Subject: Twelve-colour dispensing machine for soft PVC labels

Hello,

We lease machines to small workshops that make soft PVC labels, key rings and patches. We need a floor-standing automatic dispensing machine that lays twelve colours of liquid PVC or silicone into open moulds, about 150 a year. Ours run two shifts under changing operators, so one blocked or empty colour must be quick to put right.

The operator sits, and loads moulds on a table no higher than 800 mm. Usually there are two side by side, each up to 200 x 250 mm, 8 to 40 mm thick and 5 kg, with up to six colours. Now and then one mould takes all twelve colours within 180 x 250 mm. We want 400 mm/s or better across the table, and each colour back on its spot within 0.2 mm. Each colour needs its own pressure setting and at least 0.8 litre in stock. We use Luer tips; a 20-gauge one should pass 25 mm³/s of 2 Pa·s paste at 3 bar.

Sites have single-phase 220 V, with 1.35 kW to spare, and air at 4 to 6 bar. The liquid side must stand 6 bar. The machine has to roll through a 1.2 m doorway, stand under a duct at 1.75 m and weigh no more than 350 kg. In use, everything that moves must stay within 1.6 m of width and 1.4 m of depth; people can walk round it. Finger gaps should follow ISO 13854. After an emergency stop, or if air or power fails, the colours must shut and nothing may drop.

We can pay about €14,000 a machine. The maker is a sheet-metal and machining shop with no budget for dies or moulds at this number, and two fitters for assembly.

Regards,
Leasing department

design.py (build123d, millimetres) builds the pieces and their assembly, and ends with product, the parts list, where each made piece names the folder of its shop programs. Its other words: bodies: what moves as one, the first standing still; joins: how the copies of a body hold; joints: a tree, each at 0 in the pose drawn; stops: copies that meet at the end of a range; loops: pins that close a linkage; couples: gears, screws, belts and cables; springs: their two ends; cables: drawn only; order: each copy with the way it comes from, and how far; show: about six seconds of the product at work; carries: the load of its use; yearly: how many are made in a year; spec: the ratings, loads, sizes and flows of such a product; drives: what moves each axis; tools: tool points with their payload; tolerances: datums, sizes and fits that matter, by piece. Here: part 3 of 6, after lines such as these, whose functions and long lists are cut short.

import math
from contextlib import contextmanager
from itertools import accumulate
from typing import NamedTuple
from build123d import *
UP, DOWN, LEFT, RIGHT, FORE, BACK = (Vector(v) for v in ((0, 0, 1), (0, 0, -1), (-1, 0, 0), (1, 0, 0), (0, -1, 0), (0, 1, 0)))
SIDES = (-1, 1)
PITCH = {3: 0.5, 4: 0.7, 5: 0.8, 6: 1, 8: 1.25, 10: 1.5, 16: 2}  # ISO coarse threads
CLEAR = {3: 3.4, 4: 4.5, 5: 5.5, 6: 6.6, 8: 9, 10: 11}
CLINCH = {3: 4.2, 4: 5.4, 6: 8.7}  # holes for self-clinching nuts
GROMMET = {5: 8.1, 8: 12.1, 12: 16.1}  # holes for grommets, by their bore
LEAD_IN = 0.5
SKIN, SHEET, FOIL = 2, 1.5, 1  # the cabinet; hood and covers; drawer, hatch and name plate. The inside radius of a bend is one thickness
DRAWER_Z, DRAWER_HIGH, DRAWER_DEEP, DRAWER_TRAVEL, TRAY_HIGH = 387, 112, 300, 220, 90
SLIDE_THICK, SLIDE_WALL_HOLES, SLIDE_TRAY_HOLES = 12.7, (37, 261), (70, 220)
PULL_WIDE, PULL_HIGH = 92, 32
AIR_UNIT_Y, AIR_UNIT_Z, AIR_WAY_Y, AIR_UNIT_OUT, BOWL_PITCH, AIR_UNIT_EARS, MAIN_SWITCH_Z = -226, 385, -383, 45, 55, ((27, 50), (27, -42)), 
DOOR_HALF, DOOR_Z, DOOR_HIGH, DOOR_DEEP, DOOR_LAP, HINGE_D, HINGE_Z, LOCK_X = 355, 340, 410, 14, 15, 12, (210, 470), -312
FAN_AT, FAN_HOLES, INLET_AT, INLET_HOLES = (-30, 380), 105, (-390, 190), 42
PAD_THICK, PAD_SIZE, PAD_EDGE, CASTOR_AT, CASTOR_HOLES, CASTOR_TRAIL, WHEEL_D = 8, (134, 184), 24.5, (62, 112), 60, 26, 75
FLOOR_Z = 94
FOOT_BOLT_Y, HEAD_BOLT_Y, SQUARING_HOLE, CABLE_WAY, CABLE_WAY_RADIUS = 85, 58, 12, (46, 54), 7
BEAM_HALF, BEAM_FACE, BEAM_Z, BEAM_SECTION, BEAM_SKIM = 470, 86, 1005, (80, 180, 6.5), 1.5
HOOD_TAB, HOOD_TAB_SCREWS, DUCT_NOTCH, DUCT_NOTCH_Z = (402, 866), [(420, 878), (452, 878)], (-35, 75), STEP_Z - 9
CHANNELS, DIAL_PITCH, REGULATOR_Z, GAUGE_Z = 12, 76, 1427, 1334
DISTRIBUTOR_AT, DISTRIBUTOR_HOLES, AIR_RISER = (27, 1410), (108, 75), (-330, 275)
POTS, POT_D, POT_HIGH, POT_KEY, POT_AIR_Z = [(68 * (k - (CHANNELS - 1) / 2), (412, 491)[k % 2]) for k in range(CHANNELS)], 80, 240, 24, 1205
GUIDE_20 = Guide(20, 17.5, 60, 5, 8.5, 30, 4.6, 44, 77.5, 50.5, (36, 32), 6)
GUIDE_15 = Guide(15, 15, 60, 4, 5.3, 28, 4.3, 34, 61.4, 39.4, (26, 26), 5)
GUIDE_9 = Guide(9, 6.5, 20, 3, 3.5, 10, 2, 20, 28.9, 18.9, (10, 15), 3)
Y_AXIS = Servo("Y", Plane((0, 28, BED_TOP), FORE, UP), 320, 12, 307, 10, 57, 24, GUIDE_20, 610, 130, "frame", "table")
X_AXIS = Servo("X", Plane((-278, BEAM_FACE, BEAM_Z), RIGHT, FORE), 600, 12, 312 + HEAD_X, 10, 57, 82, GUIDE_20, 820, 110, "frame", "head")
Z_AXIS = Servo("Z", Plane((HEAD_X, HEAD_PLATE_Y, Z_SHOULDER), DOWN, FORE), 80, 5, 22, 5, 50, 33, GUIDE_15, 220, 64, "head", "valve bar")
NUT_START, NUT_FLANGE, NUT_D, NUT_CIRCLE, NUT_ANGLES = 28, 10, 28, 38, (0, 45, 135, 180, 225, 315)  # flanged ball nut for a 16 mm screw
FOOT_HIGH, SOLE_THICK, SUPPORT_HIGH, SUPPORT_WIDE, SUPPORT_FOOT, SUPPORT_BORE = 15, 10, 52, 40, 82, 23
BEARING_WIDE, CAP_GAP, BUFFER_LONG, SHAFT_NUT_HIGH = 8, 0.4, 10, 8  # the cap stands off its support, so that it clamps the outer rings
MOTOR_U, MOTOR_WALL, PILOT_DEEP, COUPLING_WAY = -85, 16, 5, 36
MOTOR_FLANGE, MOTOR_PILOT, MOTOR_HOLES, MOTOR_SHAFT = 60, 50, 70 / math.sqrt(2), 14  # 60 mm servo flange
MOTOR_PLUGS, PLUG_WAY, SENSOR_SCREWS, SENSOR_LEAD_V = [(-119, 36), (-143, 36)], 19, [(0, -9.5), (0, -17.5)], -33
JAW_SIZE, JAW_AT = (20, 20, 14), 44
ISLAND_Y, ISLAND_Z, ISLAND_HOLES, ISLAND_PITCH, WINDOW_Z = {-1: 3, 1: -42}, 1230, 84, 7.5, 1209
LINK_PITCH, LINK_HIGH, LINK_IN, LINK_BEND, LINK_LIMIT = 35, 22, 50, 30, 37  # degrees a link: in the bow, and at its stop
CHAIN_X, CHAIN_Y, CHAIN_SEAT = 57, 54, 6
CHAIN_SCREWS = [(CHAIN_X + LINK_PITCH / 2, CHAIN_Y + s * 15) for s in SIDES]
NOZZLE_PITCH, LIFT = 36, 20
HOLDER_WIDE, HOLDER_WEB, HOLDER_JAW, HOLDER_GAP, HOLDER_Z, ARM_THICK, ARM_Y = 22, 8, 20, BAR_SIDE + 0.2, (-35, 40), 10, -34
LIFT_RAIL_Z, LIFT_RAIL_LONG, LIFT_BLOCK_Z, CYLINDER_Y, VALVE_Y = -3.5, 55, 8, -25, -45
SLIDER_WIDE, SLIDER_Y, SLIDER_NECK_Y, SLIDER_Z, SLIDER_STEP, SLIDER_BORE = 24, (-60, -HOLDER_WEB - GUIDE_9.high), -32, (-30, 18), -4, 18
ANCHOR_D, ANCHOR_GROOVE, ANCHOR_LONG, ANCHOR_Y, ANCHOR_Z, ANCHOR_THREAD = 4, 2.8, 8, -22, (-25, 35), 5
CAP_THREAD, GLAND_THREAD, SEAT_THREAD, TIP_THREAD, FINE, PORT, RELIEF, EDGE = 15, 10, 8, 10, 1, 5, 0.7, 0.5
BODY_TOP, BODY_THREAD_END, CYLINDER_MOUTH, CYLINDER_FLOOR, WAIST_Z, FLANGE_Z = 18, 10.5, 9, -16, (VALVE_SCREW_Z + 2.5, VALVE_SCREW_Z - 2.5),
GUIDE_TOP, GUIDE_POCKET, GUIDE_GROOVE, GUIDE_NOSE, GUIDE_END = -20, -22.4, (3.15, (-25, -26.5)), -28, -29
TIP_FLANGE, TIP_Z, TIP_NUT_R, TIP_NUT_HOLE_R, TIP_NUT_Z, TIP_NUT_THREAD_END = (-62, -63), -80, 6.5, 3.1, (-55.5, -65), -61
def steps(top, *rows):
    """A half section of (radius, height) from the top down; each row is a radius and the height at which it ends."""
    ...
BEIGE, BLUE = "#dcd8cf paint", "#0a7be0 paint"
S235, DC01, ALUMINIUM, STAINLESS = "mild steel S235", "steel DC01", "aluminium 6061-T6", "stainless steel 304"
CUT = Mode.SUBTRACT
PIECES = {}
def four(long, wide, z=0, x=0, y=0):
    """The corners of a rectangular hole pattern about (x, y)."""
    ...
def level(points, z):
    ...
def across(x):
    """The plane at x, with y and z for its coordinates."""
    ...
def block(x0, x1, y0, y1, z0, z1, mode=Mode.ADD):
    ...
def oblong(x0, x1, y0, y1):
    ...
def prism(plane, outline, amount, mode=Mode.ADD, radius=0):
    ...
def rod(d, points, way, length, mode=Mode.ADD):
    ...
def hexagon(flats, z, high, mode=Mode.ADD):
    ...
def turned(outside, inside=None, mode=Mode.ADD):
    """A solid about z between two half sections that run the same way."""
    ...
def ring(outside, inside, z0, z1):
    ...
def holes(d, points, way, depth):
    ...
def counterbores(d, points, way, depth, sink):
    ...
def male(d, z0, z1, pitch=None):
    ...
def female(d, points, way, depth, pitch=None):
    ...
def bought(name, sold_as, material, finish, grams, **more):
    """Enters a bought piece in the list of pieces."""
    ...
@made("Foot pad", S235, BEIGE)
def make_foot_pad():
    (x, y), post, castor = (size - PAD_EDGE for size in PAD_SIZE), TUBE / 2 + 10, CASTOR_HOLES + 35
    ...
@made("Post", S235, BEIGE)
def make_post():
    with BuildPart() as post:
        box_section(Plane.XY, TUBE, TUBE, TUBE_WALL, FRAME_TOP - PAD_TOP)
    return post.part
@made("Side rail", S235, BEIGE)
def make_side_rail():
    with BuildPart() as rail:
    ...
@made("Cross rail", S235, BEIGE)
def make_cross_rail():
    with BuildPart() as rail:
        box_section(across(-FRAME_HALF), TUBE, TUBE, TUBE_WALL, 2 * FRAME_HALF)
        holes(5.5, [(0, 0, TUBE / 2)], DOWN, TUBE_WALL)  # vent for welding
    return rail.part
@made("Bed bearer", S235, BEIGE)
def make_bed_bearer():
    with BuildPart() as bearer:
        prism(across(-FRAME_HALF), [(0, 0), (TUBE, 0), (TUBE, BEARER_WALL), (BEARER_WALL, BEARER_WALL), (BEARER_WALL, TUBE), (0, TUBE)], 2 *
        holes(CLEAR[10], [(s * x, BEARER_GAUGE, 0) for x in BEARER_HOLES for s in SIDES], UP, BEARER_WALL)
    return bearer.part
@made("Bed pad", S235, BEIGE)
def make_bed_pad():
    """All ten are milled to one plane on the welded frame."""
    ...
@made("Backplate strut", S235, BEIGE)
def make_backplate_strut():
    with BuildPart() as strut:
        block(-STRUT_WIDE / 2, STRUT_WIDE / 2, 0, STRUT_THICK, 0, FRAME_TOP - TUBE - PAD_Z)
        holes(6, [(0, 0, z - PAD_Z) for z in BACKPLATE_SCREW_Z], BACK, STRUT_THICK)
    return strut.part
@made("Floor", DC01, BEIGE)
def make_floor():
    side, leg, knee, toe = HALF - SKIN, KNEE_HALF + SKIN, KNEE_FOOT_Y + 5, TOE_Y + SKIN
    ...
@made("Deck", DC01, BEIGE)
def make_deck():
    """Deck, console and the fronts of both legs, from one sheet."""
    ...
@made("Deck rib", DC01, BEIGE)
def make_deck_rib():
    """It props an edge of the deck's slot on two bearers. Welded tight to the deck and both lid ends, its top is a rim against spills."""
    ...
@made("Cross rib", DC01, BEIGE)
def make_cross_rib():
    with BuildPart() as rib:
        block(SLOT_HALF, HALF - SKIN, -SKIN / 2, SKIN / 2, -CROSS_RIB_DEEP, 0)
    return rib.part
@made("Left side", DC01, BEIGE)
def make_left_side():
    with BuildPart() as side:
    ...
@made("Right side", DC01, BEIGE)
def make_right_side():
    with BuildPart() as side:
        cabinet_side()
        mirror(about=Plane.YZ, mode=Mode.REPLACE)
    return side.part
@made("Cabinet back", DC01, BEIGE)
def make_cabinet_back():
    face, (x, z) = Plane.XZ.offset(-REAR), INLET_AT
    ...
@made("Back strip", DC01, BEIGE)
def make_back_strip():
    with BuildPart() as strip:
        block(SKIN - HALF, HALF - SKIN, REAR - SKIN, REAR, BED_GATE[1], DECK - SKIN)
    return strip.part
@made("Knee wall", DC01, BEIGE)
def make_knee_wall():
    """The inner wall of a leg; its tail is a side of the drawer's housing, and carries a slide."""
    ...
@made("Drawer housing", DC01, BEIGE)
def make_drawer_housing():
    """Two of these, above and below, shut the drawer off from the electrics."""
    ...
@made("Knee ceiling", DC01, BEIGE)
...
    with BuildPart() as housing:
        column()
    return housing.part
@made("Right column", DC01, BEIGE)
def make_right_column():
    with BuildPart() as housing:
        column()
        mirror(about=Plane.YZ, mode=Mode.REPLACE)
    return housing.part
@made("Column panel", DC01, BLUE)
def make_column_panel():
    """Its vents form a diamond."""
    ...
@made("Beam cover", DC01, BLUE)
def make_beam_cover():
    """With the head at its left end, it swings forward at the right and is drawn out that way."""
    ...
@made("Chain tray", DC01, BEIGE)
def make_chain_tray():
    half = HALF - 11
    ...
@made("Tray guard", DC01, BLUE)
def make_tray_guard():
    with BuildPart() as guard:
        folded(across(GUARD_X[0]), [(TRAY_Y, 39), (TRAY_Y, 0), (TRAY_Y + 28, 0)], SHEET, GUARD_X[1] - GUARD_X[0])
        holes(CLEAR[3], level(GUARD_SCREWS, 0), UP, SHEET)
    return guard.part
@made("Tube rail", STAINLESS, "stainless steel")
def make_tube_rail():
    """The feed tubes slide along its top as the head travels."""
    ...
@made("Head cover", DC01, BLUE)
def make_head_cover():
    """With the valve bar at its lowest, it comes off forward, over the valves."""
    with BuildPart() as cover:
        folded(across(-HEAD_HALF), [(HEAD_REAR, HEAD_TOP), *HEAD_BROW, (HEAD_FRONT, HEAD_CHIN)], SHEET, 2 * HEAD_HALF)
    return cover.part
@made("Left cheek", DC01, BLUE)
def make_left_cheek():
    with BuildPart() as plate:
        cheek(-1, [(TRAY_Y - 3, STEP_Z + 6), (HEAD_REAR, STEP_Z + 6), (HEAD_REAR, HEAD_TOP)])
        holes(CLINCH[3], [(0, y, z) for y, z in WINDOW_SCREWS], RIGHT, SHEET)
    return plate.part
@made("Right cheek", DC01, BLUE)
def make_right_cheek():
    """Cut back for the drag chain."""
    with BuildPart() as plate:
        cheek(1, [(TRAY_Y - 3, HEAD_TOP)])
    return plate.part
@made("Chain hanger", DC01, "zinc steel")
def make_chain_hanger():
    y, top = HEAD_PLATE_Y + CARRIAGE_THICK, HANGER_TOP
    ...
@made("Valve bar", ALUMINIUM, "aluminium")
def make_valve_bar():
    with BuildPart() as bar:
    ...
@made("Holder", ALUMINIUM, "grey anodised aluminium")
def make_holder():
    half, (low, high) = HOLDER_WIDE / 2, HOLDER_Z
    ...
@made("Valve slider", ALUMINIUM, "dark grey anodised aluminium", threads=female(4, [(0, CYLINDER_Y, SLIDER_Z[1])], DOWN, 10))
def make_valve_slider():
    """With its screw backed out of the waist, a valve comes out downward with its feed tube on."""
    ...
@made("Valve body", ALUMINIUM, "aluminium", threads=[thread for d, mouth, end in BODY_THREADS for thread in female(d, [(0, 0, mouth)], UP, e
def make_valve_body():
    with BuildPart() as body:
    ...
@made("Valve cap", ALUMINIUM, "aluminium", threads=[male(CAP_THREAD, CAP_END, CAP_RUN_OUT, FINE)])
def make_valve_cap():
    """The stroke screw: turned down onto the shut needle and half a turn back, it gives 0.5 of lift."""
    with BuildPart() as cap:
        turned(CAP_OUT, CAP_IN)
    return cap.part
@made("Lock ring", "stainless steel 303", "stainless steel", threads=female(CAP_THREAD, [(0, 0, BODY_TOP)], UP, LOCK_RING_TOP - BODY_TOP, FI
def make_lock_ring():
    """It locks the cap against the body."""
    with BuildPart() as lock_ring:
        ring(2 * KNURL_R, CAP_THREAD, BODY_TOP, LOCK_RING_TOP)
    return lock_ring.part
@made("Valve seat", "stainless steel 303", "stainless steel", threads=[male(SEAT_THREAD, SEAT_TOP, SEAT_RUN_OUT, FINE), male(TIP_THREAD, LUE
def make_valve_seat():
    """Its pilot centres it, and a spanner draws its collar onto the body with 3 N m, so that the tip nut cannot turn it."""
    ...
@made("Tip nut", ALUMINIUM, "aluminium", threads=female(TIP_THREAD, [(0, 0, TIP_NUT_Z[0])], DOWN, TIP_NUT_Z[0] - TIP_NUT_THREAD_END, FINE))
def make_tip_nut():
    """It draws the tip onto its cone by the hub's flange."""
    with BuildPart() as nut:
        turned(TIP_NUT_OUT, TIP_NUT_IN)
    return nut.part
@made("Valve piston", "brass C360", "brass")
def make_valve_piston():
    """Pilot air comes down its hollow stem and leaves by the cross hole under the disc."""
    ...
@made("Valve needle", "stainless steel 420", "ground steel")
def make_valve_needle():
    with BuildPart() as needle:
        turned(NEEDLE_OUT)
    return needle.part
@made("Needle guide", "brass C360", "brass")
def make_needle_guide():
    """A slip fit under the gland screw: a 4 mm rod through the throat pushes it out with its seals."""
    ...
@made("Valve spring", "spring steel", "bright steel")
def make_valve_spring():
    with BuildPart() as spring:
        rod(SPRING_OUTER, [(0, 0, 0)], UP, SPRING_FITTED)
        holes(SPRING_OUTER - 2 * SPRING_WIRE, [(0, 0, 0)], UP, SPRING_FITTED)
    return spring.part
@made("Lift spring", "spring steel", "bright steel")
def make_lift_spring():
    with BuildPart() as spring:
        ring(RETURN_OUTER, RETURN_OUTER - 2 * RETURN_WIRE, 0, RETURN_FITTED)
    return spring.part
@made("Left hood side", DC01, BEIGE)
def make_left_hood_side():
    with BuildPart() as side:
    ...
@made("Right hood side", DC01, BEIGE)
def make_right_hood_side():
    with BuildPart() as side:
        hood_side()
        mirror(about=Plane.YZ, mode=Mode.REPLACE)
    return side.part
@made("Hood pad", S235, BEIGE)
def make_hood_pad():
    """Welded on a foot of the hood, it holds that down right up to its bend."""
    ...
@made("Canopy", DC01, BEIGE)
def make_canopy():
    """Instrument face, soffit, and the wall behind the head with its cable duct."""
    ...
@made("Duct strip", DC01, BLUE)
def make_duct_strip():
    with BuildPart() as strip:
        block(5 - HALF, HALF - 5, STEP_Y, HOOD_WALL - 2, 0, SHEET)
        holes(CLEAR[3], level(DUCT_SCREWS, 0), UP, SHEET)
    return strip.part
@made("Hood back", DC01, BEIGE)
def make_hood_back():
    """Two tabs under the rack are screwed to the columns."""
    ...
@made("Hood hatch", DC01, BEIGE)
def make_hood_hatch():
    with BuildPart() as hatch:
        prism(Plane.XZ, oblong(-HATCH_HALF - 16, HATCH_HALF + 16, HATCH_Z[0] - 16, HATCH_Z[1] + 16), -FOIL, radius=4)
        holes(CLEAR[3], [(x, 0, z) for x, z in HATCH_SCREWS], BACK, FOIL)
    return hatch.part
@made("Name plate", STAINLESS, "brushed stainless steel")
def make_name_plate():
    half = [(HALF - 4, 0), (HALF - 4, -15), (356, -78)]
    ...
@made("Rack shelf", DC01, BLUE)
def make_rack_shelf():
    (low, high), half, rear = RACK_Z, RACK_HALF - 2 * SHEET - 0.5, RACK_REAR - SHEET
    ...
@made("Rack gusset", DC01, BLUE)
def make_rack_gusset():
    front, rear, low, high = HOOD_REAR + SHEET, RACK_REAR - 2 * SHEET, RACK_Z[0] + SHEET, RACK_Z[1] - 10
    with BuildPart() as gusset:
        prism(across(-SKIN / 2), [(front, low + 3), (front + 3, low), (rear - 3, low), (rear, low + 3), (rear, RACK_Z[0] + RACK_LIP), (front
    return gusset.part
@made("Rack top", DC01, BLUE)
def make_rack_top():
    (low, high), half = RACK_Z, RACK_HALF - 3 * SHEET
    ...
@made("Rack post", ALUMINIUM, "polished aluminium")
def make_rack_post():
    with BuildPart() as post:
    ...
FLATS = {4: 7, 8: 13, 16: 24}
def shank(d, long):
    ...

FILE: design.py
def make_cap_screw(d, long):
    head, key = {3: (5.5, 2.5), 4: (7, 3), 5: (8.5, 4), 6: (10, 5), 10: (16, 8)}[d]
    with BuildPart() as screw:
        turned([(0.45 * head, d), (head / 2, 0.9 * d), (head / 2, 0), *shank(d, long)])
        hexagon(key, 0.45 * d, d, CUT)
    return screw.part


def make_button_screw(d, long):
    head, key = {3: (5.7, 2), 4: (7.6, 2.5), 6: (10.5, 4)}[d]
    with BuildPart() as screw:
        turned([(0.24 * head, 0.55 * d), (0.45 * head, 0.22 * d), (head / 2, 0), *shank(d, long)])
        hexagon(key, 0.22 * d, d, CUT)
    return screw.part


def make_hex_bolt(d, long):
    with BuildPart() as bolt:
        turned(shank(d, long))
        hexagon(FLATS[d], 0, 0.66 * d)
    return bolt.part


def make_nut(d, high):
    with BuildPart() as nut:
        hexagon(FLATS[d], 0, high)
        Hole(d / 2)
    return nut.part


def make_dowel(d, long):
    with BuildPart() as dowel:
        turned([(0.4 * d, long), (d / 2, long - 0.1 * d), (d / 2, 0.1 * d), (0.4 * d, 0)])
    return dowel.part


def make_clinch_nut(d):
    body, high = {3: (6.3, 1.5), 4: (7.9, 2), 6: (11, 4)}[d]
    with BuildPart() as nut:
        turned(steps(high, (body / 2, 0), (CLINCH[d] / 2, -0.9)))
        Hole(d / 2)
    return nut.part


@bought("Rivet nut", "blind rivet nut M4, reduced countersunk head, sheet 0.5-3, steel", "steel", "zinc steel", 1.1, threads=female(4, [(0, 0, -6)], DOWN, 4.5))
def make_rivet_nut():
    with BuildPart() as nut:
        turned([(3.48, 0), (2.98, -0.5), (2.98, -10.1), (2.6, -10.5)], steps(0, (2.35, -6), (2, -10.5)))
    return nut.part


STUD_FLANGE = 1


@bought("Weld stud", "weld stud M4 x 10, ISO 13918 PT, steel 4.8, copper plated", S235, "copper plated steel", 0.9, threads=[male(4, 2, 10)])
def make_weld_stud():
    with BuildPart() as stud:
        turned([(1.6, 10), *steps(9.6, (2, STUD_FLANGE), (2.75, 0))])
    return stud.part


GROMMETS = {"Tube grommet": (5, SHEET), "Hood grommet": (8, SHEET), "Side grommet": (8, SKIN), "Bay grommet": (12, SKIN)}
for label, (size, gauge) in GROMMETS.items():
    bought(label, f"rubber grommet {GROMMET[size]:.0f} x {size}, {gauge} mm panel", "rubber", "white rubber", size / 9, flexible=True)
bought("Blind grommet", "rubber grommet 12 x 8, 1.5 mm panel, blind", "rubber", "white rubber", 0.9, flexible=True)


def make_grommet(bore, panel, blind=False):
    waist, lip = round(GROMMET[bore]) / 2, {5: 11, 8: 16, 12: 20}[bore] / 2
    with BuildPart() as grommet:
        turned([(lip - 1, 2), *steps(1, (lip, 0), (waist, -panel), (waist + 0.8, -panel - 0.4)), (waist - 0.3, -panel - 1.2)])
        Hole(bore / 2)
        if blind:
            rod(bore, [(0, 0, 2)], DOWN, 0.5)
    return grommet.part


@bought("Window grommet", "oblong rubber grommet 54 x 46, 8 mm wall", "rubber", "black rubber", 5, flexible=True)
def make_window_grommet():
    (wide, long), wall = CABLE_WAY, SHEET + BEAM_SECTION[2]
    with BuildPart() as grommet:
        for grow, z, high, mode in ((3, 0, 1.5, Mode.ADD), (0, -wall, wall, Mode.ADD), (0.7, -wall - 1.5, 1.5, Mode.ADD), (-2, -wall - 1.5, wall + 3, CUT)):
            prism(Plane.XY.offset(z), oblong(-long / 2 - grow, long / 2 + grow, -wide / 2 - grow, wide / 2 + grow), high, mode, CABLE_WAY_RADIUS + grow)
    return grommet.part


@bought("Edge trim", "clip-on edge trim 4.5 x 7 for 1.5 mm sheet, 110 long", "rubber", "black rubber", 3, flexible=True)
def make_edge_trim():
    with BuildPart() as trim:
        prism(across(DUCT_NOTCH[0]), oblong(-1.5, SHEET + 1.5, -1.5, 5.5), DUCT_NOTCH[1] - DUCT_NOTCH[0], radius=1)
        block(*DUCT_NOTCH, 0.1, SHEET - 0.1, 0, 5.5, CUT)
    return trim.part


CLIP_EYE = (11, 0, 4.2)


@bought("Cable clip", "nylon P-clip 6 mm, 10 wide, M4, black", "PA6", "black plastic", 0.65)
def make_cable_clip():
    eye = Vector(CLIP_EYE) + FORE * 5
    with BuildPart() as clip:
        block(-5, eye.X, -5, 5, 0, 2.4)
        rod(2 * eye.Z, [eye], BACK, 10)
        holes(6, [eye], BACK, 10)
        holes(4.4, [(0, 0, 0)], UP, 2.4)
    return clip.part


# ---------------------------------------------------------------- bought: drives and guides


def rail_section(guide, long, play, mode=Mode.ADD):
    side, waist, high = guide.size / 2 + play, 0.37 * guide.size + play, guide.rail_high
    half = [(side, 0), (side, 0.45 * high), (waist, 0.58 * high), (waist, 0.68 * high), (side, 0.8 * high), (side, high + play)]
    prism(across(-long / 2), half + [(-y, z) for y, z in half[::-1]], long, mode)


def make_rail(guide, long):
    with BuildPart() as rail:
        rail_section(guide, long, 0)
        counterbores(guide.screw, [(u, 0, guide.rail_high) for u in rail_holes(guide, long)], DOWN, guide.rail_high, guide.sink)
    return rail.part


def make_guide_block(guide):
    with BuildPart() as runner:
        block(-guide.steel / 2, guide.steel / 2, -guide.wide / 2, guide.wide / 2, guide.gap, guide.high)
        block(-guide.long / 2, guide.long / 2, 0.5 - guide.wide / 2, guide.wide / 2 - 0.5, guide.gap, guide.high - 0.7)  # end caps with wipers
        rail_section(guide, guide.long, 0.05, CUT)
        holes(guide.screw, four(*guide.holes, guide.high), DOWN, guide.deep)
    return runner.part


for label, size, length, per_metre, block_grams in (("X", GUIDE_20, X_AXIS.rail_long, 2210, 300), ("Y", GUIDE_20, Y_AXIS.rail_long, 2210, 300), ("Z", GUIDE_15, Z_AXIS.rail_long, 1450, 180), ("Lift", GUIDE_9, LIFT_RAIL_LONG, 380, 16)):
    unit = f"profile rail and carriage {size.size}, standard, {length} long"
    bought(f"{label} rail", unit, "bearing steel", "ground steel", round(per_metre * length / 1000))
    bought(f"{label} guide block", unit, "bearing steel", "ground steel", block_grams, threads=female(size.screw, four(*size.holes, size.high), DOWN, size.deep))


def make_ball_screw(axis):
    end = axis.thread
    journal = [(4.5, end + 11), (5, end + 10.5), (5, end + 9.1), (4.8, end + 9.1), (4.8, end + 8), (5.005, end + 8), (5.005, end)]  # 10 m5
    with BuildPart() as screw:
        turned([*journal, (7.2, end), (8, end - 0.8), (8, 0), (6, 0), (6, -36), (5, -36), (5, -50.5), (4.5, -51)])
    return screw.part


def make_ball_nut(axis):
    with BuildPart() as nut:
        ring(48, 16, -NUT_FLANGE, 0)
        block(-24, 24, -20, 20, -NUT_FLANGE, 0, Mode.INTERSECT)
        ring(NUT_D - 0.04, 16, 0, axis.nut_long - NUT_FLANGE)
        holes(CLEAR[5], nut_screws(0), DOWN, NUT_FLANGE)
    return nut.part


for servo in (X_AXIS, Y_AXIS, Z_AXIS):
    unit = f"ball screw and nut 16 x {servo.lead}, thread {servo.thread} long, ends machined"
    bought(f"{servo.name} ball screw", unit, "bearing steel", "bright steel", round(1.44 * servo.thread + 50), threads=[male(12, -36, -22, 1)])
    bought(f"{servo.name} ball nut", unit, "bearing steel", "grey steel", 230)

ANGULAR = "angular contact ball bearing 7001 AC, 12 x 28 x 8, sealed, for pairing"
bought("Thrust bearing inner", ANGULAR, "bearing steel", "ground steel", 7)
bought("Thrust bearing outer", ANGULAR, "bearing steel", "ground steel", 14)
PIECES["End bearing inner"] = PIECES["End bearing outer"] = {"bought": "BEARING 6000"}

def make_bearing_inner(bore):
    with BuildPart() as inner:
        ring(bore + 5.1, bore, 0, BEARING_WIDE)
    return inner.part


def make_bearing_outer(bore):
    with BuildPart() as outer:
        ring(bore + 16, bore + 5.2, 0, BEARING_WIDE)
        chamfer(outer.edges().filter_by(GeomType.CIRCLE).sort_by(SortBy.RADIUS)[-2:], 0.3)
    return outer.part


@bought("Circlip", "external circlip DIN 471 10 x 1", "spring steel", "blackened steel", 0.4, flexible=True)
def make_circlip():
    with BuildPart() as clip:
        ring(14, 9.6, 0, 1)
        block(-1, 1, 0, 8, 0, 1, CUT)
    return clip.part


@bought("Shaft nut", "bearing lock nut M12 x 1, 19 square, with set screw and brass pad", "steel", "blackened steel", 14, threads=female(12, [(0, 0, 0)], UP, SHAFT_NUT_HIGH, 1))
def make_shaft_nut():
    with BuildPart() as nut:
        prism(Plane.XY, oblong(-9.5, 9.5, -9.5, 9.5), SHAFT_NUT_HIGH, radius=3)
        Hole(6)
        holes(3, [(10, 10, SHAFT_NUT_HIGH / 2)], LEFT + FORE, 4)  # down to the set screw
    return nut.part


@bought("Coupling", "diaphragm coupling 30 x 35 with clamp hubs, bores 10 and 14, 6 N m", "aluminium", "aluminium", 55)
def make_coupling():
    with BuildPart() as coupling:
        turned([(15, 35), (15, 21), (12, 21), (12, 14), (15, 14), (15, 0)], [(5, 35), (5, 19), (7, 19), (7, 0)])
        for z in (0, 21):
            block(0, 15, -0.5, 0.5, z, z + 14, CUT)
            holes(5.5, [(10.5, 15, z + 7)], FORE, 10)
    return coupling.part


MOTOR_400 = "AC servo motor 60 mm, 220 V 400 W, 1.27 N m, 3000 rpm, with 17-bit encoder"
MOTOR_200 = "AC servo motor 60 mm, 220 V 200 W, 0.64 N m, 3000 rpm, with 24 V spring brake and 17-bit encoder"
STATOR_LONG, BRAKE_LONG, PLUG_MOUTH = {400: 79, 200: 66}, 28, -16
bought("Servo motor", MOTOR_400, "steel and aluminium", "black paint", 850)
bought("Servo rotor", MOTOR_400, "steel", "bright steel", 350)
bought("Servo encoder", MOTOR_400, "PBT", "#b02a20 plastic", 90)
bought("Z servo motor", MOTOR_200, "steel and aluminium", "black paint", 620)
bought("Z servo rotor", MOTOR_200, "steel", "bright steel", 260)
bought("Z servo brake", MOTOR_200, "steel", "dark grey paint", 420)
bought("Z servo encoder", MOTOR_200, "PBT", "#b02a20 plastic", 90)


def motor_section(z0, z1):
    half = MOTOR_FLANGE / 2
    block(-half, half, -half, half, z0, z1)
    holes(16, four(MOTOR_HOLES, MOTOR_HOLES, z0), UP, z1 - z0)


def make_servo_motor(watts):
    long, half = STATOR_LONG[watts], MOTOR_FLANGE / 2
    with BuildPart() as stator:
        motor_section(-long, -8)
        prism(Plane.XY, oblong(-half, half, -half, half), -8, radius=4)
        rod(MOTOR_PILOT - 0.04, [(0, 0, 0)], UP, 3)
        for u, _ in MOTOR_PLUGS:  # keyed plugs for power and encoder
            block(half, half + 12, PLUG_MOUTH, 4, u - MOTOR_U - 7, u - MOTOR_U + 7)
        holes(CLEAR[5], four(MOTOR_HOLES, MOTOR_HOLES), DOWN, 8)
        holes(MOTOR_SHAFT + 0.1, [(0, 0, 3)], DOWN, long + 3)
        holes(33, [(0, 0, -10)], DOWN, long - 20)
    return stator.part


def make_servo_rotor(watts):
    long, r = STATOR_LONG[watts], MOTOR_SHAFT / 2
    with BuildPart() as rotor:
        turned([(r - 0.5, 30), (r, 29.5), (r, -10.05), (16, -10.05), (16, 10.05 - long), (r, 10.05 - long), (r, -long - BRAKE_LONG * (watts == 200) - 10)])
    return rotor.part


def make_servo_brake():
    with BuildPart() as brake:
        motor_section(-BRAKE_LONG, 0)
        Hole(MOTOR_SHAFT / 2 + 0.1)
    return brake.part


def make_servo_encoder():
    with BuildPart() as encoder:
        turned([(26, 0), (26, -23), (23, -26)])
        holes(MOTOR_SHAFT + 1, [(0, 0, 0)], DOWN, 12)
    return encoder.part


@bought("Buffer", "polyurethane collar buffer 28 x 17 x 10, spigot 23, 92 Shore A", "TPU", "#c8a040 rubber", 6)
def make_buffer():
    """It lies round the screw, and the nut meets it square; the drive's peak force squeezes it by 2."""
    with BuildPart() as buffer:
        turned([*steps(BUFFER_LONG, (NUT_D / 2, 0), (SUPPORT_BORE / 2 + 0.2, -3)), (SUPPORT_BORE / 2 - LEAD_IN, -4)])
        Hole(8.5)
    return buffer.part


@bought("Sensor", "flat inductive proximity sensor 24 V PNP, shielded, 4 mm range, 28 x 12 x 10", "PBT", "#e08a1e plastic", 20)
def make_sensor():
    with BuildPart() as sensor:
        block(-6, 6, -22, 6, 0, 10)
        counterbores(3, level(SENSOR_SCREWS, 10), DOWN, 10, 3.5)
    return sensor.part


CHAIN = "drag chain 18 x 50, pitch 35, bend radius 55, with end brackets and cable clamps"


def link_sides(tail=True, nose=True):
    """Side plates: the nose's pins snap into the next link's tail."""
    half, inner = LINK_HIGH / 2, LINK_IN / 2
    for s in SIDES:
        block(13, LINK_PITCH - 13, s * inner, s * (inner + 5), -half, half)
        for wanted, x, y, thick in ((tail, 0, inner + 2.7, 2.3), (nose, LINK_PITCH, inner, 2.5)):
            if wanted:
                block(x, LINK_PITCH / 2, s * y, s * (y + thick), -half, half)
                rod(LINK_HIGH, [(x, s * y, 0)], BACK * s, thick)
        if nose:
            rod(6, [(LINK_PITCH, s * inner, 0)], BACK * s, 5)
        holes(6.2, [(0, s * inner, 0)], BACK * s, 5)


@bought("Chain link", CHAIN, "PA6", "black plastic", 14)
def make_chain_link():
    with BuildPart() as link:
        link_sides()
        for s in SIDES:
            block(5, LINK_PITCH - 5, -LINK_IN / 2, LINK_IN / 2, s * (LINK_HIGH / 2 - 2), s * LINK_HIGH / 2)
    return link.part


@bought("Chain fixed end", CHAIN, "PA6", "black plastic", 16)
@bought("Chain moving end", CHAIN, "PA6", "black plastic", 16)
def make_chain_end(side):
    """A link with a foot on its outer (-1) or inner (1) side."""
    with BuildPart() as end:
        link_sides(tail=side > 0, nose=side < 0)
        block(9, LINK_PITCH - 9, -LINK_IN / 2, LINK_IN / 2, side * (LINK_HIGH / 2 - 2), side * (LINK_HIGH / 2 + CHAIN_SEAT))
        holes(CLEAR[3], [(x - CHAIN_X, y - CHAIN_Y, 0) for x, y in CHAIN_SCREWS], UP * side, LINK_HIGH)
    return end.part


# ---------------------------------------------------------------- bought: air and liquid

LIFT_CYLINDER = "pencil air cylinder 10 x 20, spring return 5 to 7 N, axial port, 32 N at 5 bar"
ROD_END = SLIDER_Z[1] - 8 - HOLDER_Z[1]
CYLINDER_HIGH = 64


@bought("Lift cylinder", LIFT_CYLINDER, "stainless steel", "stainless steel", 26, threads=[male(8, 0, -8, 1), *female(5, [(0, 0, CYLINDER_HIGH)], DOWN, 5)])
def make_lift_cylinder():
    top = CYLINDER_HIGH
    with BuildPart() as cylinder:
        turned([(6, top), (7, top - 1), (7, top - 10), (5.5, top - 10), (5.5, 8), (7, 8), (7, 0), (4, 0), (4, -8)],
               [(2.5, top), (2.5, top - 5), (1, top - 5), (1, 54), (5, 54), (5, 48 - LIFT), (2.05, 48 - LIFT), (2.05, -8)])
    return cylinder.part


@bought("Lift rod", LIFT_CYLINDER, "stainless steel", "chrome", 9, threads=[male(4, ROD_END, ROD_END + 13)])
def make_lift_rod():
    with BuildPart() as piston_rod:
        turned([(4.95, 54), (4.95, 48), (2, 48), (2, ROD_END)])
    return piston_rod.part


FITTING_HIGH = 14
THROTTLE = 0.4  # it meters a lift's air in and out, so that the piston lands softly at both ends


@bought("Air fitting", "push-in pneumatic fitting M5 with sealing ring, 3 mm tube, straight, 10 bar", "brass", "nickel", 3, threads=[male(5, 0, -3.5)])
def make_air_fitting(bore=2):
    with BuildPart() as fitting:
        turned([(3.8, FITTING_HIGH), (3.8, 12.5), (2.8, 12.5), (2.8, 11), (3.9, 11), (3.9, 0), *shank(5, 3.5)])
        hexagon(8, 0, 4)
        holes(bore, [(0, 0, -3.5)], UP, 8)
        holes(3.1, [(0, 0, FITTING_HIGH)], DOWN, 10)
    return fitting.part


@bought("Throttle fitting", f"push-in pneumatic fitting M5 with sealing ring and fixed {THROTTLE} mm orifice, 3 mm tube, straight, 10 bar", "brass", "nickel", 3, threads=[male(5, 0, -3.5)])
def make_throttle_fitting():
    return make_air_fitting(THROTTLE)


@bought("Feed fitting", "tube fitting M5 with PTFE sealing ring and union nut, 4 mm tube", "stainless steel", "stainless steel", 3, threads=[male(5, 0, -3.5)])
def make_feed_fitting():
    with BuildPart() as fitting:
        turned([(3.8, FITTING_HIGH), (3.8, 6), (3, 6), (3, 0), *shank(5, 3.5)])
        hexagon(7, 0, 3.5)
        holes(2.5, [(0, 0, -3.5)], UP, 12)
        holes(4.1, [(0, 0, FITTING_HIGH)], DOWN, 7)
    return fitting.part


@bought("Dispensing tip", "dispensing tip 20 G, Luer hub", "PP", "#b9c6d2 plastic", 0.4)
def make_dispensing_tip():
    mouth, under = TIP_FLANGE
    with BuildPart() as tip:
        turned([(3.7, mouth), (3.7, under), (3, under), (2.6, mouth - 8), (1.2, mouth - 12), (0.45, mouth - 12), (0.45, TIP_Z)], [(2.17, mouth), (1.96, mouth - 7), (0.3, mouth - 9), (0.3, TIP_Z)])
    return tip.part


@bought("Gland screw", "hollow lock screw M10 x 1 x 4, 4 mm hexagon through", "stainless steel", "stainless steel", 1.8, threads=[male(GLAND_THREAD, CYLINDER_FLOOR, GUIDE_TOP, FINE)])
def make_gland_screw():
    r = GLAND_THREAD / 2
    with BuildPart() as screw:
        turned([(r - EDGE, CYLINDER_FLOOR), *steps(CYLINDER_FLOOR - EDGE, (r, GUIDE_TOP + EDGE)), (r - EDGE, GUIDE_TOP)])
        hexagon(4, GUIDE_TOP, CYLINDER_FLOOR - GUIDE_TOP, CUT)
    return screw.part


@bought("Spring anchor", "grooved anchor pin for tension springs, 4 x 8, thread M3", "stainless steel", "stainless steel", 0.8, threads=[male(3, 0, 1 - ANCHOR_THREAD)])
def make_spring_anchor():
    with BuildPart() as anchor:
        turned([*steps(ANCHOR_LONG, (ANCHOR_D / 2, 6.5), (ANCHOR_GROOVE / 2, 4.5), (ANCHOR_D / 2, 0)), *shank(3, ANCHOR_THREAD - 1)])
        block(-ANCHOR_D, ANCHOR_D, -0.3, 0.3, ANCHOR_LONG - 0.8, ANCHOR_LONG, CUT)
    return anchor.part


@bought("Needle seal", "spring-loaded lip seal 3 x 6 x 2.4, FKM", "rubber FKM", "black rubber", 0.1)
def make_needle_seal():
    """Its lips face the liquid."""
    with BuildPart() as seal:
        turned([(2.95, 2.4), (3.12, 0.8), (2.8, 0), (2.55, 0), (2.45, 1.3)], [(1.56, 2.4), (1.39, 0), (1.86, 0), (2.06, 1.3)])
    return seal.part


PIECES["Piston O-ring"] = {"bought": "ORING 10.4x1.5"}  # squeezed 13%
PIECES["Stem O-ring"] = {"bought": "ORING 4.3x1"}  # squeezed 15%
PIECES["Guide O-ring"] = {"bought": "ORING 6.3x1"}  # squeezed 15%
PIECES["Seat O-ring"] = {"bought": "ORING 6.6x2", "material": "rubber FKM"}  # squeezed 15%
PIECES["Needle O-ring"] = {"bought": "ORING 3x1.8"}  # squeezed 17%; it keeps the pilot air from the back of the lip seal


def make_o_ring(bore, cord):
    with BuildPart() as o_ring:
        Torus((bore + cord) / 2, cord / 2)
    return o_ring.part


ISLAND_PORTS = [(ISLAND_PITCH * (k - (CHANNELS - 1) / 2), -44, 28) for k in range(CHANNELS)]
ISLAND_PLUG, ISLAND_INLET = (-43, 3, 47), (-30, 3, 45)


@bought("Valve island", "solenoid valve island, twelve 3/2 valves 24 V 0.5 W, multi-pin plug", "aluminium and PBT", "black plastic", 330, threads=female(4, [(s * ISLAND_HOLES / 2, 0, 0) for s in SIDES], UP, 8))
def make_valve_island():
    with BuildPart() as island:
        block(-50, 50, -8, 10, 0, 40)
        block(-46, 46, -38, -8, 18, 38)
        for x, _, _ in ISLAND_PORTS:
            block(x - 3.3, x + 3.3, -36, -8, 1, 18)
        rod(6, ISLAND_PORTS, BACK, 6)
        rod(11, [ISLAND_PLUG, ISLAND_INLET], DOWN, 7)
        holes(4, [(s * ISLAND_HOLES / 2, 0, 0) for s in SIDES], UP, 8)
    return island.part


GLAND_LONG = 36


@bought("Conduit gland", "conduit gland M25 for 16 mm conduit", "PA6", "white plastic", 14, threads=[male(25, 0, -9, 1.5)])
def make_conduit_gland():
    with BuildPart() as gland:
        turned([(11, GLAND_LONG), (13, GLAND_LONG - 3), (13, 0), (12.5, 0), (12.5, -9)])
        hexagon(27, 0, 5)
        Hole(8.5)
    return gland.part


@bought("Gland nut", "lock nut M25 x 1.5", "PA6", "white plastic", 3, threads=female(25, [(0, 0, 0)], UP, 5, 1.5))
def make_gland_nut():
    with BuildPart() as nut:
        hexagon(30, 0, 5)
        Hole(12.5)
    return nut.part


REGULATOR_TEE, REGULATOR_OUT, REGULATOR_TAP = (16, 31, -42), (0, 0, -58), (0, -30, -42)
G18, G18_PITCH, G14, G14_PITCH = 9.73, 0.907, 13.16, 1.337  # ISO 228


@bought("Regulator", "panel pressure regulator G1/8, relieving, with back-flow, 0 to 6 bar, with push-in fittings", "aluminium and POM", "#5c6470 plastic", 130, threads=[male(30, 0, 10, 1.5), *female(G18, [REGULATOR_OUT], UP, 8, G18_PITCH)])
def make_regulator():
    with BuildPart() as regulator:
        turned([(11.5, 40), (13, 38), (13, 10), (15, 10), (15, 0), (19, 0), (19, -26)])
        with Locations((0, 0, 28)), PolarLocations(13.4, 12):
            Cylinder(1.3, 24, mode=CUT)
        block(-20, 20, -20, 20, -58, -26)
        rod(11, [REGULATOR_TAP], BACK, REGULATOR_TEE[1] - REGULATOR_TAP[1])
        rod(13, [REGULATOR_TEE], LEFT, 2 * REGULATOR_TEE[0])
        holes(G18, [REGULATOR_OUT], UP, 8)
    return regulator.part


@bought("Outlet fitting", "push-in pneumatic connector G1/8 for 4 mm tube", "brass", "nickel", 8, threads=[male(G18, 0, -6, G18_PITCH)])
def make_outlet_fitting():
    with BuildPart() as fitting:
        turned(steps(FITTING_HIGH, (4.5, 0), (G18 / 2, -6)))
        hexagon(13, 0, 7)
        Hole(2.05)
    return fitting.part


@bought("Regulator nut", "panel nut M30 x 1.5", "POM", "#0a7be0 plastic", 4, threads=female(30, [(0, 0, 0)], UP, 7, 1.5))
def make_regulator_nut():
    with BuildPart() as nut:
        turned([(17.5, 7), (19, 5), (19, 0)], [(15, 7), (15, 0)])
    return nut.part


GAUGE = "panel pressure gauge 40, 0 to 6 bar, back entry G1/8"


@bought("Gauge", GAUGE, "steel and brass", "chrome", 55, threads=[male(G18, -24, -35, G18_PITCH)])
def make_gauge():
    with BuildPart() as case:
        turned([(19, 2), (19, 7), (21, 7), (22.5, 5), (22.5, 0), (20, 0), (20, -24), (G18 / 2, -24), (G18 / 2, -35)])
        rod(4, [(0, 0, 2)], UP, 4)
        prism(Plane.XY.offset(5), [(-11, -11), (6, 4), (4, 6)], 0.6)
    return case.part


@bought("Gauge dial", GAUGE, "aluminium", "white paint", 3)
def make_gauge_dial():
    with BuildPart() as dial:
        ring(38, 4, 2, 4.5)
        with Locations((0, 0, 4.5)), PolarLocations(15.5, 7, -45, 315):
            Box(4, 0.8, 0.6, mode=CUT)
    return dial.part


GAUGE_PORT = (0, 18, REGULATOR_TAP[2])


@bought("Gauge clamp", "gauge clamp with G1/8 push-in elbow", "steel", "zinc steel", 25, threads=female(G18, [(0, 0, -25)], DOWN, 10, G18_PITCH))
def make_gauge_clamp():
    with BuildPart() as clamp:
        block(-24, 24, -8, 8, -27, 0)
        block(-22, 22, -8, 8, -25, 0, CUT)
        rod(14, [(0, 0, -27)], DOWN, 22)
        rod(10, [GAUGE_PORT], FORE, GAUGE_PORT[1])
        holes(G18, [(0, 0, -25)], DOWN, 10)
    return clamp.part


DISTRIBUTOR_TOP, DISTRIBUTOR_PORTS = 25, four(72, 36, 37)  # left island, regulators, inlet, right island


@bought("Air distributor", "air distributor block G1/4 with push-in fittings", "aluminium", "aluminium", 380, threads=female(4, four(*DISTRIBUTOR_HOLES), UP, 8) + female(G14, [(0, 0, DISTRIBUTOR_TOP)], DOWN, 12, G14_PITCH))
def make_air_distributor():
    with BuildPart() as distributor:
        block(-61, 61, -44, 44, 0, 8)
        block(-48, 48, -28, 28, 8, DISTRIBUTOR_TOP)
        holes(G14, [(0, 0, DISTRIBUTOR_TOP)], DOWN, 12)
        rod(13, DISTRIBUTOR_PORTS, DOWN, 12)
        holes(4, four(*DISTRIBUTOR_HOLES), UP, 8)
    return distributor.part


@bought("Safety valve", "safety valve G1/4 for air, sealed at 7 bar", "brass", "brass", 45, threads=[male(G14, 0, -9, G14_PITCH)])
def make_safety_valve():
    with BuildPart() as valve:
        turned(steps(36, (5, 30), (7.5, 0), (G14 / 2, -9)))
        hexagon(17, 0, 7)
        holes(4, [(0, 8, 14)], FORE, 16)
    return valve.part


POT = "clear pressure pot 1 litre, 10 bar, dished floor with outlet, screwed lid with seal"
POT_WALL, POT_DISH, POT_THREAD, POT_NECK, POT_BOSS, POT_LID_TOP, POT_COUPLING_LONG, POT_VALVE_HIGH = 3, 22, 76, POT_HIGH - 15, -10, POT_HIGH + 7, 30, 44


@bought("Pot", POT, "PET", "#e6e6e0 plastic", 260, threads=[male(POT_THREAD, POT_HIGH, POT_NECK, 3), *female(G18, [(0, 0, POT_BOSS)], UP, 8, G18_PITCH)])
def make_pot():
    r, bore = POT_D / 2, POT_THREAD / 2 - 5
    with BuildPart() as pot:
        with BuildSketch(Plane.XZ) as section:
            Polygon((0, 0), *steps(0, (r, POT_NECK - 1), (POT_THREAD / 2, POT_HIGH)), *steps(POT_HIGH, (bore, POT_NECK - 2)), *steps(POT_NECK - 8, (r - POT_WALL, POT_WALL)), (0, POT_WALL), align=None)
            for inset in (0, POT_WALL):
                fillet(section.vertices().sort_by_distance((r - inset, inset))[0], POT_DISH - inset)
        revolve(section.sketch, Axis.Z)
        hexagon(POT_KEY, POT_BOSS, -POT_BOSS)
        holes(G18, [(0, 0, POT_BOSS)], UP, 8)
        holes(4, [(0, 0, POT_BOSS)], UP, POT_WALL - POT_BOSS)
    return pot.part


@bought("Pot lid", POT, "aluminium", "brass", 140, threads=female(POT_THREAD, [(0, 0, POT_NECK)], UP, POT_HIGH - POT_NECK, 3) + female(G18, [(0, 0, POT_LID_TOP)], DOWN, POT_LID_TOP - POT_HIGH, G18_PITCH))
def make_pot_lid():
    r = POT_THREAD / 2 + 4
    with BuildPart() as lid:
        turned([(r - 2, POT_LID_TOP), *steps(POT_LID_TOP - 2, (r, POT_NECK))], steps(POT_LID_TOP, (G18 / 2, POT_HIGH), (POT_THREAD / 2, POT_NECK)))
        with Locations((0, 0, POT_HIGH)), PolarLocations(r + 3, 16):
            Cylinder(4, 2 * (POT_HIGH - POT_NECK), mode=CUT)
    return lid.part


@bought("Pot valve", "hand slide valve 3/2 G1/8 with swivel push-in fitting, 4 mm tube", "brass and aluminium", "nickel", 30, threads=[male(G18, 0, -6, G18_PITCH)])
def make_pot_valve():
    """Slid up, it shuts off its regulator and vents its pot for a refill."""
    with BuildPart() as valve:
        turned(steps(POT_VALVE_HIGH, (5, 30), (4.5, 23), (9, 5), (G18 / 2, -6)))
        hexagon(14, 0, 5)
        Hole(2.05)
    return valve.part


@bought("Pot coupling", "self-sealing quick coupling G1/8 with plug for 4 mm tube, shuts both halves, 10 bar", "POM", "white plastic", 8, threads=[male(G18, 0, -7, G18_PITCH)])
def make_pot_coupling():
    with BuildPart() as coupling:
        turned(steps(POT_COUPLING_LONG, (4.5, 20), (8, 5), (G18 / 2, -7)))
        hexagon(14, 0, 5)
        Hole(2.05)
    return coupling.part


AIR_UNIT = "filter-regulator, lubricator and solenoid dump valve 24 V 2 W, G1/4, with gauge, bracket, plug nipple and twin outlet fitting"
DUMP_X = (BOWL_PITCH + 24, BOWL_PITCH + 58)
AIR_OUTLET, DUMP_PLUG = (DUMP_X[1] + 14, 0, AIR_UNIT_OUT), (DUMP_X[1] - 4, 38, AIR_UNIT_OUT)


@bought("Air unit", AIR_UNIT, "aluminium", "black paint", 480)
def make_air_unit():
    out = AIR_UNIT_OUT
    with BuildPart() as unit:
        for x, d, high in ((0, 28, 61), (BOWL_PITCH, 18, 50)):
            prism(Plane.XZ.offset(-26), oblong(x - 22, x + 22, out - 22, out + 22), 59, radius=6)
            rod(d, [(x, 0, out)], BACK, high)
        rod(17, [(DUMP_X[0], 0, out)], LEFT, DUMP_X[0] + 44)
        block(20, 34, -50, 58, 0, 3)
        block(22, 33, -14, 14, 0, out + 14)
        rod(14, [(0, 2, out)], UP, 28)
        rod(52, [(0, 2, out + 28)], UP, 20)
        holes(46, [(0, 2, out + 48)], DOWN, 3)
        holes(CLEAR[4], level(AIR_UNIT_EARS, 0), UP, 3)
    return unit.part


@bought("Dump valve", AIR_UNIT, "aluminium", "black paint", 210)
def make_dump_valve():
    """Without current it shuts off the supply and vents the machine."""
    out = AIR_UNIT_OUT
    with BuildPart() as valve:
        prism(Plane.XZ.offset(-22), oblong(*DUMP_X, out - 20, out + 20), 44, radius=4)
        block(DUMP_X[0] + 4, DUMP_PLUG[0], 22, 52, out - 11, out + 11)
        rod(14, [(sum(DUMP_X) / 2, 0, out)], FORE, 48)
        rod(17, [AIR_OUTLET], LEFT, AIR_OUTLET[0] - DUMP_X[1])
    return valve.part


@bought("Air unit dial", AIR_UNIT, "aluminium", "white paint", 4)
def make_air_unit_dial():
    with BuildPart() as dial:
        rod(46, [(0, 0, 0)], UP, 2)
        with Locations((0, 0, 2)), PolarLocations(19, 11, -45, 297):
            Box(4, 0.8, 0.6, mode=CUT)
        prism(Plane.XY.offset(2), [(-13, -13), (6, 4), (4, 6)], 0.6)
    return dial.part


@bought("Air unit bowl", AIR_UNIT, "PC and steel", "#9a9a94 paint", 70)
def make_air_unit_bowl():
    with BuildPart() as bowl:
        turned([(17, 0), (17, -84), (13, -90), (4, -90), (4, -100)])
        with Locations((0, 0, -60)), PolarLocations(17, 4):
            Box(4, 7, 36, mode=CUT)
        block(15, 17, -6, 6, -24, -2, CUT)
    return bowl.part


@bought("Air unit catch", AIR_UNIT, "POM", "#c01818 plastic", 2)
def make_air_unit_catch():
    with BuildPart() as catch:
        block(15, 21, -6, 6, -24, -2)
    return catch.part


# At 45 degrees a clamp presses its mould on the stops with 64 N at 5 bar and 49 N at 4; 5 kg need 34 N at 0.7 g, to which the controller holds the table in work.
CLAMP_CYLINDER, CLAMP_AXIS, CLAMP_STROKE, CLAMP_PORT = "flat air cylinder 16 x 10, spring return, 90 N at 5 bar", 10, 10, (5.5, 0, 16)

@bought("Clamp cylinder", CLAMP_CYLINDER, "aluminium", "black anodised aluminium", 36)
def make_clamp_cylinder():
    with BuildPart() as cylinder:
        block(8, 38, -11, 11, 0, 2 * CLAMP_AXIS)
        block(-9, 8, -9, 9, 0, 5)
        rod(7, [CLAMP_PORT], RIGHT, 3)
        holes(CLEAR[6], [(0, 0, 0)], UP, 5)
        holes(16, [(16, 0, CLAMP_AXIS)], RIGHT, CLAMP_STROKE + 5)
        holes(6.1, [(16, 0, CLAMP_AXIS)], RIGHT, 22)
    return cylinder.part


@bought("Clamp rod", CLAMP_CYLINDER, "stainless steel", "chrome", 13, threads=[{"male": True, "d": 4, "pitch": PITCH[4], "from": [JAW_AT, 0, CLAMP_AXIS], "to": [JAW_AT + 6.5, 0, CLAMP_AXIS]}])
def make_clamp_rod():
    with BuildPart() as piston_rod:
        rod(15.9, [(16, 0, CLAMP_AXIS)], RIGHT, 5)
        rod(6, [(16, 0, CLAMP_AXIS)], RIGHT, JAW_AT - 16)
        rod(4, [(16, 0, CLAMP_AXIS)], RIGHT, JAW_AT + 6.5 - 16)
    return piston_rod.part


ELBOW_MOUTH, ELBOW_TAIL = (26, 0, 18), (0, 0, -20)


@bought("Deck elbow", "bulkhead push-in elbow M12 x 1, 4 mm tube", "PBT", "black plastic", 14, threads=[male(12, 0, -14, 1)])
def make_deck_elbow():
    with BuildPart() as elbow:
        turned([(5, 27), (8, 24), (8, 0), (6, 0), (6, -14), (4.5, -14), (4.5, ELBOW_TAIL[2])])
        hexagon(19, 0, 5)
        rod(12, [ELBOW_MOUTH], LEFT, ELBOW_MOUTH[0])
    return elbow.part


# ---------------------------------------------------------------- bought: cabinet fittings


@bought("Weld nut", "hexagon weld nut DIN 929 M16", "mild steel S235", "bright steel", 30, threads=female(16, [(0, 0, 0)], UP, 13))
def make_weld_nut():
    return make_nut(16, 13)


@bought("Levelling foot", "levelling foot M16 x 100, steel base 68, 1000 kg", "steel", "chrome", 360, threads=[male(16, 32, 132)])
def make_levelling_foot():
    with BuildPart() as foot:
        turned([(7, 132), (8, 131), (8, 21), (14, 20), (22, 13), (31, 8), (34, 4), (34, 0)])
        hexagon(22, 20, 12)
    return foot.part


CASTOR = "low swivel castor 75 x 32, nylon wheel, plate 78 x 78, 150 kg"
AXLE = (CASTOR_TRAIL, 0, WHEEL_D / 2)


@bought("Castor plate", CASTOR, "steel", "black paint", 160)
def make_castor_plate():
    with BuildPart() as plate:
        prism(Plane.XY.offset(FLOOR_Z), oblong(-39, 39, -39, 39), -3, radius=6)
        rod(52, [(0, 0, FLOOR_Z)], DOWN, 6)
        rod(14, [(0, 0, FLOOR_Z)], DOWN, 14)
        rod(22, [(0, 0, FLOOR_Z - 14)], DOWN, 2)
        holes(CLEAR[8], four(CASTOR_HOLES, CASTOR_HOLES, FLOOR_Z), DOWN, 3)
    return plate.part


@bought("Castor fork", CASTOR, "steel", "black paint", 220)
def make_castor_fork():
    x, _, z = AXLE
    with BuildPart() as fork:
        rod(52, [(0, 0, FLOOR_Z - 6)], DOWN, 5)
        prism(Plane.XZ.offset(-20), [(-26, FLOOR_Z - 10), (x - 8, z - 10), (x + 11, z - 10), (x + 4, FLOOR_Z - 10)], 40, radius=4)
        block(-40, 60, -16.3, 16.3, 0, FLOOR_Z - 14, CUT)
        holes(10, [(x, 20, z)], FORE, 40)
        holes(14.1, [(0, 0, FLOOR_Z)], DOWN, 14)
    return fork.part


@bought("Castor wheel", CASTOR, "PA6", "black plastic", 100)
def make_castor_wheel():
    with BuildPart() as wheel:
        Cylinder(WHEEL_D / 2, 32)
        fillet(wheel.edges().filter_by(GeomType.CIRCLE), 5)
        Hole(5.05)
    return wheel.part


@bought("Castor axle", CASTOR, "steel", "zinc steel", 35)
def make_castor_axle():
    with BuildPart() as axle:
        turned([(6, 24), (8, 20), (5, 20), (5, -20), (8, -20), (6, -24)])
    return axle.part


SLIDE = "ball-bearing drawer slide 35 x 300, three-quarter extension, hold-in detent, 25 kg"


@bought("Slide outer", SLIDE, "steel", "zinc steel", 130, threads=female(4, [(x, 0, 0) for x in SLIDE_WALL_HOLES], UP, 3))
def make_slide_outer():
    with BuildPart() as outer:
        block(0, DRAWER_DEEP, -17.5, 17.5, 0, 10)
        block(0, DRAWER_DEEP - 2, -16.3, 16.3, 1.2, 8.8, CUT)
        block(0, DRAWER_DEEP - 2, -10.2, 10.2, 8.8, 10, CUT)
        block(DRAWER_DEEP - DRAWER_TRAVEL - 10, DRAWER_DEEP - DRAWER_TRAVEL - 6, 7, 11, 1.2, 3.8)
        rod(6, [(x, 0, 0) for x in SLIDE_WALL_HOLES], UP, 3)
        holes(4, [(x, 0, 0) for x in SLIDE_WALL_HOLES], UP, 3)
    return outer.part


@bought("Slide inner", SLIDE, "steel", "zinc steel", 110, threads=female(4, [(x, 0, SLIDE_THICK) for x in SLIDE_TRAY_HOLES], DOWN, 8))
def make_slide_inner():
    with BuildPart() as inner:
        block(0, DRAWER_DEEP - 2, -16.2, 16.2, 1.3, 8.7)
        block(0, DRAWER_DEEP - 2, -10, 10, 8.7, SLIDE_THICK)
        block(0, DRAWER_DEEP - 2, -12, 12, 0, 4, CUT)
        block(DRAWER_DEEP - 6, DRAWER_DEEP - 2, 7, 12, 1.4, 4)
        holes(4, [(x, 0, SLIDE_THICK) for x in SLIDE_TRAY_HOLES], DOWN, 8)
    return inner.part


@bought("Drawer pull", "snap-in flush pull 104 x 42", "ABS", "chrome", 22)
def make_drawer_pull():
    x, y = PULL_WIDE / 2 - 0.1, PULL_HIGH / 2 - 0.1
    with BuildPart() as pull:
        prism(Plane.XY, oblong(-x - 6, x + 6, -y - 5, y + 5), 2, radius=2)
        block(-x, x, -y, y, -16, 0)
        block(1.5 - x, x - 1.5, 1.5 - y, y - 1.5, -14.5, 0, CUT)
        block(4 - x, x - 4, 3 - y, 7, 0, 2, CUT)
        for s in SIDES:
            prism(across(-12), [(s * y, -SKIN), (s * (y + 0.6), -SKIN), (s * y, -SKIN - 4)], 24)
    return pull.part


HINGE = "weld-on lift-off hinge 12 x 60"


@bought("Hinge pin", HINGE, S235, BEIGE, 32)
def make_hinge_pin():
    with BuildPart() as half:
        turned([(2.5, 20), (3, 19.5), (3, 0), (HINGE_D / 2, 0), (HINGE_D / 2, -30)])
        block(-2, 2, -HINGE_D / 2 - 1, 0, -30, 0)
    return half.part


@bought("Hinge socket", HINGE, S235, BEIGE, 23)
def make_hinge_socket():
    with BuildPart() as half:
        rod(HINGE_D, [(0, 0, 0)], UP, 30)
        block(-HINGE_D / 2 - 1, 0, -2, 2, 0, 30)
        holes(6.1, [(0, 0, 0)], UP, 22)
    return half.part


LOCK = "quarter-turn cam lock 19 mm"


@bought("Lock barrel", LOCK, "zinc", "chrome", 30, threads=[male(19, 0, -14, 1)])
def make_lock_barrel():
    with BuildPart() as barrel:
        turned([(10, 4), (12, 0), (9.5, 0), (9.5, -16)], [(7, 4), (7, 0), (5.05, 0), (5.05, -16)])
        for s in SIDES:
            block(-10, 10, 8 * s, 10 * s, -16, 0, CUT)
    return barrel.part


@bought("Lock cam", LOCK, "steel", "zinc steel", 25)
def make_lock_cam():
    behind = -DOOR_DEEP - SKIN - 0.05
    with BuildPart() as cam:
        turned([(6.9, 4), (6.9, 0.05), (5, 0.05), (5, behind)])
        block(-40, 9, -8, 8, behind - 3, behind)
        block(-4, 4, -0.8, 0.8, 1, 4, CUT)
    return cam.part


@bought("Lock nut", "panel nut M19 x 1", "steel", "zinc steel", 5, threads=female(19, [(0, 0, 0)], UP, 4, 1))
def make_lock_nut():
    with BuildPart() as nut:
        hexagon(23, 0, 4)
        Hole(9.5)
    return nut.part


# ---------------------------------------------------------------- bought: controls and electrics

KEY_DEEP, BLOCK_DEEP = 22, 46


@bought("Key", "short metal key switch M12 x 1, momentary, white cap, 24 V 2 A", "stainless steel", "#f4f4f4 paint", 7, threads=[male(12, 0, -12, 1)])
def make_key():
    with BuildPart() as key:
        turned([(3.5, 4), (4.5, 3.2), (4.5, 1.5), (6.3, 1.5), (7, 0), (6, 0), (6, -12), (5, -12), (5, -18)])
        block(-3, 3, -1, 1, -KEY_DEEP, -18)
    return key.part


@bought("Panel nut", "hex lock nut M12x1, 15 across flats, 2.5 high", "brass", "nickel", 1.7, threads=female(12, [(0, 0, 0)], UP, 2.5, 1))
def make_panel_nut():
    with BuildPart() as nut:
        hexagon(15, 0, 2.5)
        Hole(6)
    return nut.part


OPERATORS = {"Stop": ("industrial push button 22 mm, momentary, raised, red, 1 NC 10 A", "#f0504a plastic"), "Start": ("industrial push button 22 mm, momentary, raised, green, 1 NO 10 A", "#1fc08c plastic"),
             "Emergency stop": ("emergency stop button 22 mm, 40 mm head, twist release, 2 NC 10 A", "#e8232e plastic")}
for label, (unit, colour) in OPERATORS.items():
    bought(f"{label} collar", unit, "zinc", "chrome", 28, threads=[male(22, 0, -16, 1.5)])
    bought(f"{label} button", unit, "PC", colour, 8)
    bought(f"{label} contacts", unit, "PA6", "black plastic", 26, threads=female(22, [(0, 0, 0)], UP, 16, 1.5))


def make_button_collar():
    with BuildPart() as collar:
        turned([(13, 13), (14.5, 11), (14.5, 0), (11, 0), (11, -16)])
    return collar.part


def make_button():
    with BuildPart() as button:
        turned([(10.5, 20), (12, 18.5), (12, 13)])
    return button.part


def make_mushroom_button():
    with BuildPart() as button:
        turned([(8, 41), (15, 39.5), (19, 36.5), (19, 29), (9, 26), (9, 13)])
    return button.part


def make_contact_block():
    with BuildPart() as contacts:
        ring(29, 22, 0, 17)
        block(-15, 15, -18, 18, 17, BLOCK_DEEP)
    return contacts.part


@bought("Main switch handle", "red lever for a main switch, 22 mm fixing", "PA6", "#b01414 plastic", 30, threads=[male(22, 0, -14, 1.5)])
def make_main_switch_handle():
    with BuildPart() as handle:
        turned([(15, 6), (15, 0), (11, 0), (11, -14)])
        block(-1.4, 1.4, -12.7, 0, -1.6, 0)
        prism(Plane.XY.offset(6), oblong(-12, 12, -30, 30), 18, radius=8)
    return handle.part


@bought("Main switch", "load-break switch, 2 poles, 250 V 20 A", "PA6", "dark grey plastic", 110, threads=female(22, [(0, 0, 0)], UP, 14, 1.5))
def make_main_switch():
    with BuildPart() as switch:
        block(-22, 22, -24, 24, 0, BLOCK_DEEP)
        holes(22, [(0, 0, 0)], UP, 14)
    return switch.part


@bought("Mains inlet", "IEC C20 mains inlet 250 V 16 A, flanged", "PA6", "black plastic", 22)
def make_mains_inlet():
    with BuildPart() as inlet:
        prism(Plane.XY, oblong(-17, 17, -27, 27), 3, radius=4)
        block(-12.7, 12.7, -16.2, 16.2, -26, 0)
        block(-10.5, 10.5, -14.5, 14.5, -17, 3, CUT)
        for x, y in ((-4, 0), (4, -6.5), (4, 6.5)):
            block(x - 1, x + 1, y - 2.5, y + 2.5, -17, -3)
        holes(CLEAR[3], [(0, s * INLET_HOLES / 2, 0) for s in SIDES], UP, 3)
    return inlet.part


@bought("Fan", "axial fan 120 x 120 x 25, 24 V 4 W, 135 m3/h", "PBT", "black plastic", 150, threads=female(4, four(FAN_HOLES, FAN_HOLES), UP, 10))
def make_fan():
    with BuildPart() as fan:
        prism(Plane.XY, oblong(-60, 60, -60, 60), 25, radius=5)
        Hole(57.5)
        rod(42, [(0, 0, 0)], UP, 23)
        block(-58, 58, -2, 2, 0, 3)
        block(-2, 2, -58, 58, 0, 3)
        with Locations((0, 0, 14)), PolarLocations(36, 7):
            Box(37, 24, 1.5, rotation=(35, 0, 0))
        holes(4, four(FAN_HOLES, FAN_HOLES), UP, 10)
    return fan.part


PENDANT = "teach pendant with screen and keypad, 24 V 3 W"
PENDANT_THICK, SCREEN, KEYPAD = 33, (-53, 53, -84, -22), (-42, 42, -222, -110)


@bought("Pendant", PENDANT, "ABS", "#474a60 plastic", 480)
def make_pendant():
    """Its origin is the top of the eye by which it hangs."""
    half = [(68, -12), (68, -96), (50, -110), (46, -170), (48, -232)]
    with BuildPart() as case:
        prism(Plane.XY, half + [(-x, y) for x, y in half[::-1]], PENDANT_THICK, radius=12)
        chamfer(case.edges().group_by(Axis.Z)[-1], 3)
        prism(Plane.XY.offset(4), [(-42, -16), (42, -16), (30, 9), (-30, 9)], 18, radius=5)
        prism(Plane.XY, oblong(-20, 20, -15, 0), PENDANT_THICK, CUT, 5)
        for window in (SCREEN, KEYPAD):
            block(*window, PENDANT_THICK - 2, PENDANT_THICK, CUT)
    return case.part


@bought("Pendant screen", PENDANT, "acrylic", "#6c6f78 plastic", 20)
def make_pendant_screen():
    with BuildPart() as screen:
        block(*SCREEN, PENDANT_THICK - 2, PENDANT_THICK - 1)
    return screen.part


@bought("Pendant keypad", PENDANT, "PC", "#8fa3b8 plastic", 25)
def make_pendant_keypad():
    with BuildPart() as keypad:
        block(*KEYPAD, PENDANT_THICK - 2, PENDANT_THICK - 0.5)
        with Locations((0, -174, PENDANT_THICK)), GridLocations(19, 12.5, 4, 7):
            Box(14, 8.5, 1.6)
        rod(13, [(s * 29, -120, PENDANT_THICK - 1) for s in SIDES], UP, 2.5)
    return keypad.part


LAMP = "LED machine lamp 24 V 5 W on a gooseneck"
